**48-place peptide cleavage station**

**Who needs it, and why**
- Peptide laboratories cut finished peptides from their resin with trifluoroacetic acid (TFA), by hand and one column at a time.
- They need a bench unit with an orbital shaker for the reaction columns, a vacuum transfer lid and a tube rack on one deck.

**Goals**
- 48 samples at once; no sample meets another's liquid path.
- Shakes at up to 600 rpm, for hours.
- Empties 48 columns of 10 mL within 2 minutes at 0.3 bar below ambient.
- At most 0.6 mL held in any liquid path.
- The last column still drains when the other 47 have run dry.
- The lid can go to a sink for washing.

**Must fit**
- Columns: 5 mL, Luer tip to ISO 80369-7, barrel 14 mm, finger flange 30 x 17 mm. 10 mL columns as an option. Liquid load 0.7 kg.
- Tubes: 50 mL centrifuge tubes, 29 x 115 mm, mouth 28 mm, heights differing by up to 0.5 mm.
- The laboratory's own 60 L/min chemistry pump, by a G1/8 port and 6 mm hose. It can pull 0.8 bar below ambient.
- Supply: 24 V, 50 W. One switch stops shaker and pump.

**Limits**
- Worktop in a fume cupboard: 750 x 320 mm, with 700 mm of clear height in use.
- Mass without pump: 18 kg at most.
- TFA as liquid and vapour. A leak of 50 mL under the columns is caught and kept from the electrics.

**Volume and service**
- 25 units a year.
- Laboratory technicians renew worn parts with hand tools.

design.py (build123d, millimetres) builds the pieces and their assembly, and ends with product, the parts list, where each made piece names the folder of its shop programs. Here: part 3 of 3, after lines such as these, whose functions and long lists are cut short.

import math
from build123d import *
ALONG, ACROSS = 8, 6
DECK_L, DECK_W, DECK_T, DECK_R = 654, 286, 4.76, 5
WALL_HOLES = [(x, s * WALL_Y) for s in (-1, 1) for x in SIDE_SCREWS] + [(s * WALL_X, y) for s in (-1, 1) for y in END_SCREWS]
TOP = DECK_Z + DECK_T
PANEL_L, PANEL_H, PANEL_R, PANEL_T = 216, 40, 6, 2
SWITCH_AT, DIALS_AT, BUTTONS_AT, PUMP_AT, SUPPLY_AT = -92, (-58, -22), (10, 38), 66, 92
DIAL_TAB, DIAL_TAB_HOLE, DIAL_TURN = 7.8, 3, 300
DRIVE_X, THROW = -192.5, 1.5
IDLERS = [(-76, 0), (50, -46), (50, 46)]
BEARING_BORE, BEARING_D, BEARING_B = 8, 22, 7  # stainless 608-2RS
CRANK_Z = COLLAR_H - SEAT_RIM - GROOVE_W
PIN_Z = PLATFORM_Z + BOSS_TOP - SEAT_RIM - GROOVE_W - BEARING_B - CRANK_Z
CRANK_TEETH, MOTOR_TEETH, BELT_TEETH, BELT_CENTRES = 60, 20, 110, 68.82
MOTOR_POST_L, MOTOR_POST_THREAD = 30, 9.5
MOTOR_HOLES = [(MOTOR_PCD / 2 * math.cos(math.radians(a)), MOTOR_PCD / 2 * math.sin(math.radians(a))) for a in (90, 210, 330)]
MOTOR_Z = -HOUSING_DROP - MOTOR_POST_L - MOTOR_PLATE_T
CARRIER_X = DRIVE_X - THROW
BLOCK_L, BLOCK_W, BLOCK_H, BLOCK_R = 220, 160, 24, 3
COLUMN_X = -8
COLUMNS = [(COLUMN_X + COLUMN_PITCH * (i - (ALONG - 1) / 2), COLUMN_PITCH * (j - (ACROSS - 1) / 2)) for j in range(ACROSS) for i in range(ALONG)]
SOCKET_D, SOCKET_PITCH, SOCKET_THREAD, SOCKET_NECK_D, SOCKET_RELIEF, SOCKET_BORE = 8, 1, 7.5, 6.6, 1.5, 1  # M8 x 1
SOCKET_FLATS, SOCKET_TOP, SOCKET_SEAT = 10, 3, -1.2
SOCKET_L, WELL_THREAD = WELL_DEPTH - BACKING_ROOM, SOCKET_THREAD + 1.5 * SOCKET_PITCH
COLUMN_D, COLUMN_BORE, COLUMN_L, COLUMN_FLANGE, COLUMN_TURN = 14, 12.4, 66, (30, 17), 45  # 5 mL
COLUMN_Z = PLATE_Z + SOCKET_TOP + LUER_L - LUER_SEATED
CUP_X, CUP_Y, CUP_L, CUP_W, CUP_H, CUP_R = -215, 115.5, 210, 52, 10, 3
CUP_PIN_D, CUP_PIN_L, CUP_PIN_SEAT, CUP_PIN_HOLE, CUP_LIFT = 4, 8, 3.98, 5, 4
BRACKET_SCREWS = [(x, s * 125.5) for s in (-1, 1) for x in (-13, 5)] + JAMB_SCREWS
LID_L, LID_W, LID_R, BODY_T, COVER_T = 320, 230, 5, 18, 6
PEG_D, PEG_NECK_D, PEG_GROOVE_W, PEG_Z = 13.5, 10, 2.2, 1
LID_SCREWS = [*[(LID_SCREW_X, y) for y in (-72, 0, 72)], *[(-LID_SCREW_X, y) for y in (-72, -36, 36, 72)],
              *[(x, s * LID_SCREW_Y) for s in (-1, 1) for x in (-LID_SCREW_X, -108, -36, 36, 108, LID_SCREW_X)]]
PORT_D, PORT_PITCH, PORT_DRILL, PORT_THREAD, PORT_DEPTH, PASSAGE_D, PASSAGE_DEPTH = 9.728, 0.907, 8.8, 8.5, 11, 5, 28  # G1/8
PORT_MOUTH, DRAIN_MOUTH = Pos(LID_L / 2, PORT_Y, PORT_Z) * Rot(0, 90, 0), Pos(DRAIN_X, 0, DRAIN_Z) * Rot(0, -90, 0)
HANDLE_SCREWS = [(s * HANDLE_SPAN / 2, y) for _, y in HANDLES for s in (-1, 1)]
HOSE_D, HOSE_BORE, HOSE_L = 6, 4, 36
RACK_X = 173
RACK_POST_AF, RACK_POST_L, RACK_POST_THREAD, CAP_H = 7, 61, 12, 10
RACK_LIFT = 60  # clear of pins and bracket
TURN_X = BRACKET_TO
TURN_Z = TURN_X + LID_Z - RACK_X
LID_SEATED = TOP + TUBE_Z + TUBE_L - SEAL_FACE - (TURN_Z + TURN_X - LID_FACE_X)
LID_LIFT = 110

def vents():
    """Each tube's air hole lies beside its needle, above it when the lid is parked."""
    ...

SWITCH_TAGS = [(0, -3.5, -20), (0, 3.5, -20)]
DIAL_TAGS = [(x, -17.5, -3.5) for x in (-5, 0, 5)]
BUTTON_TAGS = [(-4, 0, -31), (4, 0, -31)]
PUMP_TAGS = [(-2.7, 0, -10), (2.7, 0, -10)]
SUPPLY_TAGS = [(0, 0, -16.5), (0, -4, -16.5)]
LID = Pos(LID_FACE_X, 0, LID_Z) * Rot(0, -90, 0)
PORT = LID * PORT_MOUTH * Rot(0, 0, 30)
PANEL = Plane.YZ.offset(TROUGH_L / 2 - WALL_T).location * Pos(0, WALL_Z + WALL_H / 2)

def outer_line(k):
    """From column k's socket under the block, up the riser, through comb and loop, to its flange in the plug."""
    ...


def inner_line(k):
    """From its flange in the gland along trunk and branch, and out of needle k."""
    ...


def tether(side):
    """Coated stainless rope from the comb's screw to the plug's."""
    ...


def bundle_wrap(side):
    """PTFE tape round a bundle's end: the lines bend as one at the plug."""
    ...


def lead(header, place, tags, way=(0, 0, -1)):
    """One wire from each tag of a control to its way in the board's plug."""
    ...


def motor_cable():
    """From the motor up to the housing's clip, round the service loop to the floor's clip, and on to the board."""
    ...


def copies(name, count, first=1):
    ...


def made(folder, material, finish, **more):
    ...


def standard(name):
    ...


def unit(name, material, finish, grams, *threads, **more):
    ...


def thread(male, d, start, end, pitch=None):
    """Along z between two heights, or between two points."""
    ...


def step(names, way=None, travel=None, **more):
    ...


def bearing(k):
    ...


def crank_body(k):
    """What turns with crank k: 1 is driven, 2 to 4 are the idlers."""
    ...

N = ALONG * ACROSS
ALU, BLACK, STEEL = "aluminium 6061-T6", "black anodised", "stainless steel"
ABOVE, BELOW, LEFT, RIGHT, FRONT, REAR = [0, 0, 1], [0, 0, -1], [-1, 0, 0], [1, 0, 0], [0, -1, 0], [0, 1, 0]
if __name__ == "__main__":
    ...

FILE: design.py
    MOTOR_NAME = "flat brushless motor 45 mm, 24 V 30 W, 55 mN m, with Hall sensors and plug-in lead"
    FOOT_NAME = "rubber foot 20 x 10, screw hole M4, 9 kg"
    SWITCH_NAME = "snap-in rocker switch for a 20 mm hole in a 2 mm panel, on-off, 6 A"
    DIAL_NAME = "rotary potentiometer 16 mm, 10k linear, D shaft 17, M7"
    BUTTON_NAME = "stainless push button M16 x 1, momentary, two tags, 3 A"
    PUMP_NAME = "round panel connector M12 x 1, keyed, 2 pins, 5 A"
    SUPPLY_NAME = "DC power jack 5.5 x 2.5 with M12 x 1 neck, two tags, 24 V 5 A"
    FITTING_NAME = "compression fitting G1/8 for 6 mm tube, with PTFE seal"
    CRANK_NAMES = ["Drive crank-1", *copies("Idler crank", 3)]
    BOARD_HEADERS, BOARD_PLUGS = ([*copies(f"Two-way {part}", 2), *copies(f"Three-way {part}", 2), *[f"{name} {part}-1" for name in ("Motor", "Pump", "Supply", "Switch")]]
                                  for part in ("header", "plug"))
    panel_at = lambda x, z=0: list((PANEL * Pos(x, 0, z)).position)
    lid_at = lambda x, y, z: list((LID * Pos(x, y, z)).position)

    product = {
        "name": "48-place peptide cleavage station",
        "yearly": 25,
        "pieces": {
            "Deck": made("deck", ALU, BLACK),
            "Catch cup": made("catch_cup", "PP", "white plastic"),
            "Side wall": made("side_wall", ALU, BLACK),
            "End wall": made("end_wall", ALU, BLACK),
            "Control wall": made("control_wall", ALU, BLACK),
            "Trough floor": made("trough_floor", "aluminium 5052-H32", BLACK),
            "Control board": made("control_board", "FR4", "green plastic"),
            "Drive housing": made("drive_housing", ALU, BLACK),
            "Drive crank": made("drive_crank", "stainless steel 303", STEEL),

            "Idler crank": made("idler_crank", "stainless steel 303", STEEL),
            "Crank spacer": made("crank_spacer", "stainless steel 303", STEEL),
            "Counterweight": made("counterweight", "mild steel S235", "zinc steel"),
            "Motor plate": made("motor_plate", "aluminium 5052-H32", "aluminium"),
            "Platform": made("platform", ALU, BLACK),
            "Line guard": made("line_guard", "PP", "white plastic"),
            "Socket block": made("socket_block", "PP", "black plastic", threads=[thread(False, SOCKET_D, (x, y, BLOCK_H + SOCKET_SEAT), (x, y, BLOCK_H - WELL_THREAD), SOCKET_PITCH) for x, y in COLUMNS]),
            "Luer socket": made("luer_socket", "PP", "white plastic", threads=[thread(True, SOCKET_D, SOCKET_SEAT - SOCKET_RELIEF, -SOCKET_THREAD, SOCKET_PITCH)]),
            "Socket lock": made("socket_lock", "stainless steel 316", STEEL),
            "Column plate": made("column_plate", "stainless steel 316", STEEL),
            "Column guide": made("column_guide", "stainless steel 316", STEEL),
            "Guide post": made("guide_post", "stainless steel 303", STEEL),
            "Riser": made("riser", ALU, "aluminium"),
            "Line comb": made("line_comb", ALU, BLACK),
            "Comb jaw": made("comb_jaw", ALU, BLACK),
            "Comb pad": made("comb_pad", "rubber EPDM", "black rubber"),
            "Lid bracket": made("lid_bracket", "PP", "black plastic"),
            "Lid body": made("lid_body", "PP", "black plastic", threads=[thread(False, PORT_D, mouth.position, (mouth * Pos(0, 0, -PORT_THREAD)).position, PORT_PITCH) for mouth in (PORT_MOUTH, DRAIN_MOUTH)]),
            "Lid cover": made("lid_cover", ALU, BLACK, threads=[thread(False, 3, (x, y, 0), (x, y, COVER_T)) for x, y in LID_SCREWS]),
            "Line gland": made("line_gland", "PP", "black plastic"),
            "Front plug": made("front_plug", ALU, BLACK),
            "Rear plug": made("rear_plug", ALU, BLACK),
            "Coupling pad": made("coupling_pad", "rubber EPDM", "black rubber"),
            "Needle": made("needle", "stainless steel 316", STEEL),
            "Tube seal": made("tube_seal", "rubber EPDM", "light grey rubber"),
            "Tube block": made("tube_block", "PP", "white plastic"),
            "Tube guide": made("tube_guide", "stainless steel 316", STEEL),
            "Rack post": made("rack_post", "stainless steel 303", STEEL),

            **{name: standard("ISO7380 M3x8") for name in ("Floor screw", "Board screw", "Motor screw", "Post screw", "Guide screw")},
            **{name: standard("ISO4762 M3x20") for name in ("Bracket screw", "Lid screw")},
            **{name: standard("ISO4026 M3x5") for name in ("Knob screw", "Motor pulley screw")},
            **{name: standard("ISO7380 M4x8") for name in ("Foot screw", "Hose clip screw")},
            "Crank screw": unit("flanged button head socket screw M4 x 8, flange 9.4, A2", "stainless steel", STEEL, 1.3, thread(True, 4, 0, -8)),
            "Deck screw": standard("ISO10642 M3x12"),
            "Housing screw": standard("ISO10642 M3x8"),
            "Handle screw": standard("ISO10642 M5x16"),
            "Clip stud": standard("STUD M4x12"),
            "Clip nut": standard("ISO10511 M4"),
            **{name: standard("ISO7380 M4x10") for name in ("Motor plate screw", "Clip screw")},
            "Plate screw": standard("ISO7380 M3x30"),
            "Comb screw": standard("ISO7380 M3x16"),
            **{name: standard("ISO7380 M3x10") for name in ("Jaw screw", "Coupling screw")},
            "Rack screw": standard("ISO4762 M4x40"),
            "Crank pulley screw": standard("ISO4026 M4x6"),
            "Counterweight screw": standard("ISO4026 M4x8"),
            "Rack pin": standard("ISO2338 6x12"),
            "Cup pin": standard("ISO2338 4x8"),
            "Clinch nut": standard("CLINCH M4"),
            "Board standoff": standard("STANDOFF M3x8"),
            **{f"Bearing {ring} ring": {**standard("BEARING 608"), "material": "stainless steel 420"} for ring in ("outer", "inner")},
            "Bearing cushion": {"bought": "ORING 21.5x1.5", "material": "rubber NBR"},
            "Circlip": unit("bore circlip DIN 472 22 x 1, groove 23 x 1.1, stainless", "stainless spring steel 301", STEEL, 1.0, flexible=True),
            "Shaft circlip": unit("shaft circlip DIN 471 8 x 0.8, groove 7.6 x 0.9, stainless", "stainless spring steel 301", STEEL, 0.235, flexible=True),
            "Crank washer": unit("heavy washer DIN 7349 M4, 12 x 1.6", "stainless steel", STEEL, 1.2),
            "Motor post": unit("male-female hexagon standoff M4 x 30 + 8, 7 across flats, brass", "brass", "brass", 10.8, thread(True, 4, -1.05, -8), thread(False, 4, MOTOR_POST_L, MOTOR_POST_L - 8)),
            "Post cap": unit("male-female hexagon standoff M4 x 10 + 8, 7 across flats, stainless", "stainless steel", STEEL, 3.4, thread(True, 4, -1.05, -8), thread(False, 4, CAP_H, CAP_H - 8)),
            "Foot": unit(FOOT_NAME, "rubber", "black rubber", 2.8),
            "Foot washer": unit(FOOT_NAME, "zinc steel", "zinc steel", 0.6),
            "Cable clip": unit("nylon P-clip 5 mm, 10 wide, M4, black", "pa6", "black plastic", 0.6, flexible=True),
            "Hose clip": unit("stainless P-clip 6 mm, 10 wide, M4, EPDM lined", "stainless steel 316", STEEL, 4),
            "Motor stator": unit(MOTOR_NAME, "steel", "aluminium", 48, *[thread(False, 3, (x, y, 0), (x, y, -6)) for x, y in MOTOR_HOLES]),
            "Motor rotor": unit(MOTOR_NAME, "steel", "zinc steel", 40),
            "Motor lead plug": unit(MOTOR_NAME, "pa66", "white plastic", 1.2),
            "Crank pulley": unit("timing pulley GT2, 60 teeth, 6 mm belt, bore 8", "aluminium 6061", "aluminium", 31.5, thread(False, 4, (4, 0, 3.5), (10, 0, 3.5)), thread(False, 4, (0, 4, 3.5), (0, 10, 3.5))),
            "Motor pulley": unit("timing pulley GT2, 20 teeth, 6 mm belt, bore 4", "aluminium 6061", "aluminium", 5.5, thread(False, 3, (2, 0, 3.5), (7, 0, 3.5)), thread(False, 3, (0, 2, 3.5), (0, 7, 3.5))),
            "Belt": unit("timing belt round-tooth 2 mm, 6 wide, endless, 220 long, 110 teeth", "rubber", "black rubber", 1.7, flexible=True),
            "Main switch": unit(SWITCH_NAME, "pa6", "black plastic", 4.1),
            "Main switch rocker": unit(SWITCH_NAME, "pc", "red plastic", 1.6),
            "Potentiometer": unit(DIAL_NAME, "zinc steel", "zinc steel", 6.5, thread(True, 7, 1, 7, 0.75)),
            "Potentiometer shaft": unit(DIAL_NAME, "aluminium", "aluminium", 1.4),
            "Potentiometer nut": unit(DIAL_NAME, "nickel brass", "nickel", 0.8, thread(False, 7, 0, 2.5, 0.75)),
            "Knob": unit("control knob with set screw, 20 x 16, 6 mm shaft, aluminium", "aluminium", "aluminium", 11.3, thread(False, 3, (0, -3, 6), (0, -10, 6))),
            "Push button": unit(BUTTON_NAME, "stainless steel 304", STEEL, 13.7, thread(True, 16, PANEL_T, PANEL_T - 15, 1)),
            "Push button cap": unit(BUTTON_NAME, "stainless steel 304", STEEL, 2.3),
            "Push button nut": unit(BUTTON_NAME, "nickel brass", "nickel", 2.4, thread(False, 16, 0, 3, 1)),
            "Pump socket": unit(PUMP_NAME, "zinc alloy, nickel plated", "nickel", 6, thread(True, 12, 0, 9.5, 1)),
            "Pump socket nut": unit(PUMP_NAME, "nickel brass", "nickel", 1, thread(False, 12, 0, 2, 1)),
            "Supply socket": unit(SUPPLY_NAME, "pa6, glass-filled", "black plastic", 2.6, thread(True, 12, PANEL_T, PANEL_T - 14, 1)),
            "Supply socket nut": unit(SUPPLY_NAME, "nickel brass", "nickel", 2, thread(False, 12, 0, 4, 1)),
            **{f"{name} {part}": unit(f"JST XH connector, {ways} ways, 3 A", "pa66", "white plastic", 0.15 * ways)
               for name, ways in (("Two-way", 2), ("Three-way", 3), ("Pump", 4), ("Motor", 8)) for part in ("header", "plug")},
            **{f"{name} {part}": unit(f"JST VH connector, {ways} ways, 10 A", "pa66", "white plastic", 0.35 * ways)
               for name, ways in (("Supply", 2), ("Switch", 3)) for part in ("header", "plug")},
            "Line flange": unit("PTFE tube 1.6 x 0.8, its end hot-flanged to 3 x 0.3", "PTFE", "white plastic", 0.004),
            "Flange washer": unit("flat sealing washer 1.5 x 5.5 x 2, EPDM 70 Shore A", "rubber EPDM", "black rubber", 0.05),
            "Tether eye": unit("coated stainless wire lanyard 1.5 x 225 with two M3 eyes, 600 N", "stainless steel 316", STEEL, 0.44),
            "Drain plug": unit("PP screw plug G1/8 with collar, hexagon socket 5", "PP", "black plastic", 0.8, thread(True, PORT_D, -1.5 * PORT_PITCH, -8, PORT_PITCH)),
            "Drain seal": unit("flat sealing ring 10 x 14 x 1.5, EPDM", "rubber EPDM", "black rubber", 0.13),
            "Column": unit("reaction column 5 mL with Luer tip", "PP", "clear", 2.6),
            "Frit": unit("porous frit 12.4 x 3, 20 micron", "HDPE", "white plastic", 0.2),
            "Tube": unit("centrifuge tube 50 mL, 29 x 115", "PP", "clear", 9),
            "Handle": unit("oval bow handle, 160 centres, M5", "aluminium", "satin aluminium", 105, *[thread(False, 5, (x, 0, 0), (x, 0, 12)) for x, _ in HANDLE_SCREWS[:2]]),
            "Cover seal": unit("O-ring 300 x 2, EPDM", "rubber EPDM", "black rubber", 3.5),
            "Collar seal": unit("O-ring 230 x 1.5, EPDM", "rubber EPDM", "black rubber", 1.5),
            "Gland seal": {"bought": "ORING 38x2", "material": "rubber EPDM"},
            "Vacuum fitting": unit(FITTING_NAME, "stainless steel 316", STEEL, 14, thread(True, PORT_D, 0, -7, PORT_PITCH), thread(True, 10, 6, 15, 1)),
            "Vacuum fitting nut": unit(FITTING_NAME, "stainless steel 316", STEEL, 6, thread(False, 10, 8, 15, 1)),
            "Vacuum hose": unit("PFA hose 6 x 4", "PTFE", "translucent white plastic", 1.2),
        },
        "bodies": {
            "frame": ["Deck-1"],
            "crank": [CRANK_NAMES[0], *crank_body(1), "Crank spacer-1", "Counterweight-1", "Counterweight screw-1", "Crank pulley-1", *copies("Crank pulley screw", 2)],
            **{f"idler {k}": [CRANK_NAMES[k], *crank_body(k + 1)] for k in (1, 2, 3)},
            "rotor": ["Motor rotor-1", "Motor pulley-1", *copies("Motor pulley screw", 2)],
            "carrier": ["Platform-1", *copies("Bearing outer ring", 4, 9), *copies("Circlip", 4, 5), *copies("Bearing cushion", 3), "Line guard-1",
                        "Socket block-1", *copies("Flange washer", N), *copies("Line flange", N), *copies("Luer socket", N), *copies("Socket lock", ACROSS), "Column plate-1",
                        *copies("Plate screw", 6), *copies("Guide post", 4), "Riser-1", *copies("Post screw", 6), "Line comb-1", *copies("Comb screw", 2),
                        *copies("Tether eye", 2), "Comb pad-1", "Comb jaw-1", *copies("Jaw screw", 2),
                        "Column guide-1", *copies("Guide screw", 4), *copies("Column", N), *copies("Frit", N)],
            "lid": ["Lid body-1", *copies("Needle", N), *copies("Tube seal", N), "Cover seal-1", "Lid cover-1", *copies("Lid screw", len(LID_SCREWS)), *copies("Handle", 2),
                    *copies("Handle screw", 4), *copies("Line gland", 2), *copies("Gland seal", 2), "Vacuum fitting-1", "Vacuum fitting nut-1", "Vacuum hose-1",
                    *copies("Coupling pad", 4), *copies("Line flange", 2 * N, N + 1), "Front plug-1", "Rear plug-1", *copies("Coupling screw", 6), *copies("Tether eye", 2, 3),
                    "Drain seal-1", "Drain plug-1"],
            "rack": ["Tube block-1", *copies("Rack post", 4), *copies("Rack screw", 4), "Tube guide-1", *copies("Post cap", 4), *copies("Tube", N)],
            "rocker": ["Main switch rocker-1"],
            **{f"{name} knob": [f"Potentiometer shaft-{k}", f"Knob-{k}", f"Knob screw-{k}"] for k, name in ((1, "speed"), (2, "timer"))},
            **{f"{name} button": [f"Push button cap-{k}"] for k, name in ((1, "start"), (2, "vacuum"))},
        },
        # Every screw on the drive crank, pulleys, motor and carrier is set with medium threadlocker
        "joins": [
            *[[name, "Trough floor-1", "press"] for name in copies("Clinch nut", 4) + copies("Board standoff", 4) + ["Clip stud-1"]],
            *[[name, "Deck-1", "press"] for name in copies("Rack pin", 2) + copies("Cup pin", 2)],
            ["Catch cup-1", "Deck-1", "rests"],
            *[[name, "Control board-1", "solder"] for name in BOARD_HEADERS],
            ["Main switch-1", "Control wall-1", "snap"],
            *[[name, "Drive housing-1", "press"] for name in copies("Bearing outer ring", 8)],
            ["Bearing outer ring-9", "Platform-1", "press"],
            *[[f"Column-{k}", f"Luer socket-{k}", "press"] for k in range(1, N + 1)],  # a Luer taper, seated and freed by hand
            *[[f"Frit-{k}", f"Column-{k}", "press"] for k in range(1, N + 1)],
            *[[name, "Lid body-1", "press"] for name in copies("Needle", N)],
            ["Vacuum hose-1", "Vacuum fitting nut-1", "crimp"],  # the nut closes a ferrule on the hose, which runs on to trap and pump
            *[[name, "Tube block-1", "rests"] for name in copies("Tube", N)],
        ],
        "joints": [
            {"name": "shaker", "type": "hinge", "on": "frame", "moves": "crank", "at": [DRIVE_X, 0, TOP - BEARING_B], "axis": ABOVE},
            {"name": "crank pin", "type": "hinge", "on": "crank", "moves": "carrier", "at": [CARRIER_X, 0, TOP + CRANK_Z + PIN_Z + BEARING_B / 2], "axis": ABOVE},
            *[{"name": f"idler {k}", "type": "hinge", "on": "frame", "moves": f"idler {k}", "at": [DRIVE_X + x, y, TOP - BEARING_B], "axis": ABOVE} for k, (x, y) in enumerate(IDLERS, 1)],
            {"name": "motor", "type": "hinge", "on": "frame", "moves": "rotor", "at": [DRIVE_X + BELT_CENTRES, 0, TOP + MOTOR_Z - 8], "axis": ABOVE},
            {"name": "lid", "type": "turn-slide", "on": "frame", "moves": "lid", "at": [TURN_X, 0, TURN_Z], "axis": ABOVE, "about": REAR,
             "range": {"slide": [0, LID_LIFT], "turn": [0, 90]}, "after": {"lid.slide": LID_LIFT}, "loose": True, "holds_by": "hand"},
            {"name": "rack", "type": "slide", "on": "frame", "moves": "rack", "at": [RACK_X, 0, TOP], "axis": ABOVE, "range": [0, RACK_LIFT],
             "after": {"lid.turn": 0}, "lifts_off": True, "comes_out": True},
            {"name": "main switch", "type": "hinge", "on": "frame", "moves": "rocker", "at": panel_at(SWITCH_AT, PANEL_T), "axis": FRONT, "range": [0, 20],
             "holds_by": ["Main switch rocker-1", "Main switch-1"]},
            *[{"name": name, "type": "hinge", "on": "frame", "moves": f"{name} knob", "at": panel_at(x, PANEL_T), "axis": LEFT, "range": [-DIAL_TURN / 2, DIAL_TURN / 2],
               "holds_by": [f"Potentiometer shaft-{k}", f"Potentiometer-{k}"]} for k, name, x in zip((1, 2), ("speed", "timer"), DIALS_AT)],
            *[{"name": name, "type": "slide", "on": "frame", "moves": f"{name} button", "at": panel_at(x, PANEL_T), "axis": LEFT, "range": [0, 2.5]}
              for name, x in zip(("start", "vacuum"), BUTTONS_AT)],
        ],
        "loops": [{"between": ["carrier", f"idler {k}"], "at": [CARRIER_X + x, y, TOP + CRANK_Z + PIN_Z + BEARING_B / 2], "axis": ABOVE} for k, (x, y) in enumerate(IDLERS, 1)],
        "couples": [{"follows": "motor", "drive": "shaker", "ratio": CRANK_TEETH / MOTOR_TEETH, "between": ["Motor pulley-1", "Crank pulley-1"], "belt": "Belt-1"}],
        "drives": [{"joint": "shaker", "by": ["Motor stator-1", "Motor rotor-1"], "rated": 0.16, "peak": 0.3, "speed": 3600}],
        "tools": [{"on": "Column plate-1", "at": [CARRIER_X + COLUMN_X, 0, TOP + COLUMN_Z + COLUMN_L / 3], "payload_kg": 0.7}],
        # Rails: 24 V, 1.9 A at most, as the controller holds the motor's draw to 30 W, from an outside 4 A adapter through the supply socket, the board's 3 A fuse and the main switch, which stops shaker and pump;
        #        5 V, 0.1 A, from the board's converter, for the controller, the Hall sensors and the knobs.
        #        Supply and main switch reach the board by 10 A plugs, JST VH of two and three ways; the other leads by 3 A plugs, JST XH.
        # Motor: three phases, 1.1 A rated and 2 A peak, from the board's three 4 A half bridges; its three Hall sensors go to the controller; one eight-core cable.
        # Speed and timer knobs: analogue inputs, three wires each. Start and vacuum buttons: digital inputs, two wires each.
        # Pump socket: 24 V, 0.6 A, switched by a transistor with a freewheel diode, two wires in a four-way plug. It feeds no pump motor: it works the relay and the PTFE
        #        three-way valve of a mains chemistry pump of 60 L/min behind a trap, which holds 0.2 bar with 47 columns run dry. There is no brake or fan.
        "cables": [
            *[line(k) for line in (outer_line, inner_line) for k in range(N)],
            *[cord(side) for cord in (bundle_wrap, tether) for side in (-1, 1)],
            motor_cable(),
            *lead("switch", SWITCH_AT, SWITCH_TAGS),
            *lead("speed", DIALS_AT[0], DIAL_TAGS), *lead("timer", DIALS_AT[1], DIAL_TAGS),
            *lead("start", BUTTONS_AT[0], BUTTON_TAGS), *lead("vacuum", BUTTONS_AT[1], BUTTON_TAGS),
            *lead("pump", PUMP_AT, PUMP_TAGS), *lead("supply", SUPPLY_AT, SUPPLY_TAGS),
        ],
        "order": [
            step("Trough floor-1"),
            step(copies("Clinch nut", 4), ABOVE, 10),
            step(copies("Board standoff", 4) + ["Clip stud-1"], BELOW, 15),
            *[step([f"Foot-{k}", f"Foot washer-{k}"], BELOW, 10) for k in range(1, 5)],
            step(copies("Foot screw", 4), BELOW, 20),
            {"group": "board", "steps": [step("Control board-1"), step(BOARD_HEADERS, ABOVE, 10)]},
            step("@board", ABOVE, 20),
            step(copies("Board screw", 4), ABOVE, 20),
            step("Cable clip-1", ABOVE, 15),
            step("Clip nut-1", ABOVE, 15),
            {"group": "controls", "steps": [
                step("Control wall-1"),
                step(["Main switch-1", "Main switch rocker-1"], RIGHT, 30),
                *[step([f"Potentiometer-{k}", f"Potentiometer shaft-{k}"], LEFT, 25) for k in (1, 2)],
                step("Pump socket-1", LEFT, 15),
                step([*copies("Potentiometer nut", 2), "Pump socket nut-1"], RIGHT, 20),
                *[step([f"Push button-{k}", f"Push button cap-{k}"], RIGHT, 40) for k in (1, 2)],
                step("Supply socket-1", RIGHT, 25),
                step([*copies("Push button nut", 2), "Supply socket nut-1"], LEFT, 35),
                {"group": "speed knob", "steps": [step("Knob-1"), step("Knob screw-1", BELOW, 10)]},
                {"group": "timer knob", "steps": [step("Knob-2"), step("Knob screw-2", BELOW, 10)]},
                step("@speed knob", RIGHT, 20), step("@timer knob", RIGHT, 20)]},
            step("@controls", ABOVE, 70),
            step("End wall-1", ABOVE, 20),
            step(copies("Floor screw", 4, 13), BELOW, 20),
            step(copies("Side wall", 2), ABOVE, 70),
            step(copies("Floor screw", 12), BELOW, 20),
            step(BOARD_PLUGS, ABOVE, 15),
            {"group": "deck", "steps": [
                step("Deck-1"),
                step(copies("Rack pin", 2) + copies("Cup pin", 2), ABOVE, 15),
                {"group": "drive", "steps": [
                    step("Drive housing-1"),
                    *[step(bearing(k), ABOVE, 25) for k in range(1, 9)],
                    step(copies("Circlip", 4), ABOVE, 10),
                    step(CRANK_NAMES, ABOVE, 55),
                    step(copies("Shaft circlip", 3, 5), BELOW, 10),
                    step("Crank spacer-1", BELOW, 40),
                    step("Counterweight-1", BELOW, 35),
                    step("Counterweight screw-1", LEFT, 12),
                    step("Crank pulley-1", BELOW, 20),
                    step("Crank washer-1", BELOW, 10),
                    step("Crank screw-1", BELOW, 15),  # tightened against the counterweight, which is held
                    step("Crank pulley screw-1", LEFT, 10),
                    step("Crank pulley screw-2", FRONT, 10),
                    step(copies("Motor post", 4), BELOW, 15),
                    {"group": "motor", "steps": [
                        step("Motor plate-1"),
                        step(["Motor stator-1", "Motor rotor-1"], BELOW, 30),
                        step(copies("Motor screw", 3), ABOVE, 25),
                        step("Motor pulley-1", ABOVE, 20),
                        step("Motor pulley screw-1", RIGHT, 10),
                        step("Motor pulley screw-2", REAR, 10)]},
                    step("@motor", BELOW, 30),
                    step("Belt-1", in_place="wound"),  # the endless belt is looped over both pulleys while the motor plate is slack
                    step(copies("Motor plate screw", 4), BELOW, 25),
                    step("Collar seal-1", BELOW, 75)]},
                step("@drive", ABOVE, 80),
                step(copies("Housing screw", 6), ABOVE, 15),
                step("Motor lead plug-1", REAR, 15),  # the deck stands on edge behind the open trough, within the service loop's reach
                step("Cable clip-2", BELOW, 15),
                step("Clip screw-1", BELOW, 15)]},
            step("@deck", ABOVE, 80),
            step(copies("Deck screw", len(WALL_HOLES)), ABOVE, 20),
            step("Hose clip-1", ABOVE, 15),
            step("Hose clip screw-1", ABOVE, 15),
            {"group": "platform", "steps": [
                step("Platform-1"),
                step(copies("Bearing cushion", 3), ABOVE, 10),
                *[step(bearing(k), ABOVE, 15) for k in range(9, 13)],
                step(copies("Circlip", 4, 5), ABOVE, 10)]},
            step("@platform", ABOVE, 20),
            step(copies("Shaft circlip", 4), ABOVE, 10),
            step("Line guard-1", ABOVE, 10),
            step("Catch cup-1", path=[[0, 0, CUP_LIFT], [0, CUP_W, 0]]),
            {"group": "sockets", "steps": [
                step("Socket block-1"),
                step(copies("Flange washer", N), ABOVE, 15),
                step(copies("Line flange", N), ABOVE, 15),
                step(copies("Luer socket", N), ABOVE, 15),  # screwed home, then eased back to the lock's nearest point
                step(copies("Socket lock", ACROSS), ABOVE, 10)]},
            step("@sockets", ABOVE, 20),
            {"group": "column plate", "steps": [
                step("Column plate-1"),
                step([*copies("Guide post", 4), "Riser-1"], ABOVE, 10),
                step(copies("Post screw", 6), BELOW, 15),
                step("Line comb-1", ABOVE, 10),
                step(copies("Tether eye", 2), ABOVE, 10),
                step(copies("Comb screw", 2), ABOVE, 20)]},
            step("@column plate", ABOVE, 20),
            step(copies("Plate screw", 6), ABOVE, 45),
            step("Comb pad-1", ABOVE, 15),
            step("Comb jaw-1", ABOVE, 15),
            step(copies("Jaw screw", 2), LEFT, 15),
            step("Column guide-1", ABOVE, 15),
            step(copies("Guide screw", 4), ABOVE, 15),
            step(copies("Column", N), ABOVE, 60),
            step(copies("Frit", N), ABOVE, 75),
            step("Lid bracket-1", ABOVE, 20),
            step(copies("Bracket screw", len(BRACKET_SCREWS)), ABOVE, 40),
            {"group": "lid", "steps": [
                step("Lid body-1"),
                step(copies("Needle", N), LEFT, 35),
                step(copies("Tube seal", N), RIGHT, 20),
                step("Cover seal-1", LEFT, 10),
                step(copies("Line gland", 2), LEFT, 10),
                step(copies("Coupling pad", 2), LEFT, 10),
                step(copies("Line flange", N, N + 1), LEFT, 10),
                step(copies("Gland seal", 2), LEFT, 15),
                {"group": "cover", "steps": [step("Lid cover-1"), step(copies("Handle", 2), LEFT, 10), step(copies("Handle screw", 4), RIGHT, 20)]},
                step("@cover", LEFT, 20),
                step(copies("Lid screw", len(LID_SCREWS)), RIGHT, 40),
                *[{"group": f"plug {k}", "steps": [
                    step(("Front plug-1", "Rear plug-1")[k - 1]),
                    step(f"Coupling pad-{k + 2}", RIGHT, 10),
                    step(copies("Line flange", N // 2, 2 * N + 1 + (k - 1) * N // 2), RIGHT, 10)]} for k in (1, 2)],
                *[step(f"@plug {k}", LEFT, 10) for k in (1, 2)],
                step(copies("Tether eye", 2, 3), LEFT, 10),
                step(copies("Coupling screw", 6), LEFT, 15),
                step("Drain seal-1", BELOW, 10),
                step("Drain plug-1", BELOW, 15),
                step("Vacuum fitting-1", ABOVE, 15),
                step("Vacuum fitting nut-1", ABOVE, 15),
                step("Vacuum hose-1", ABOVE, 20)]},
            step("@lid", ABOVE, LID_LIFT),
            {"group": "rack", "steps": [
                step("Tube block-1"),
                step(copies("Rack post", 4), ABOVE, 10),
                step(copies("Rack screw", 4), BELOW, 60),
                step("Tube guide-1", ABOVE, 10),
                step(copies("Post cap", 4), ABOVE, 15)]},
            step("@rack", ABOVE, 40),
            step(copies("Tube", N), ABOVE, 110),
        ],
        "show": [
            {"move": {"main switch": 20, "speed": 60, "timer": 90}, "seconds": 0.3},
            {"move": {"start": 2.5}, "seconds": 0.15},
            {"move": {"start": 0}, "seconds": 0.15},
            {"move": {"shaker": -2160}, "seconds": 2, "steady": True},
            {"move": {"lid.slide": LID_LIFT}, "seconds": 0.8},
            {"move": {"lid.turn": 90}, "seconds": 1.2},
            {"move": {"lid.slide": LID_SEATED}, "seconds": 0.6},
            {"move": {"vacuum": 2.5}, "seconds": 0.4},
            {"move": {"vacuum": 0}, "seconds": 0.5},
        ],
        "spec": {
            "size": [DECK_L, DECK_W, None],
            "grams": 14500,
            "volts": 24, "watts": 50,
            "mates": [["Lid body-1", "G1/8"]],
            # The pressure is a vacuum, 0.3 bar below ambient at work and 0.8 at most
            "flows": [{"of": "air", "bar": 0.8, "in": lid_at(*vents()[0], PEG_Z + 1), "out": list((PORT * Pos(0, 0, HOSE_L)).position), "bore": 0.7}],
        },
    }
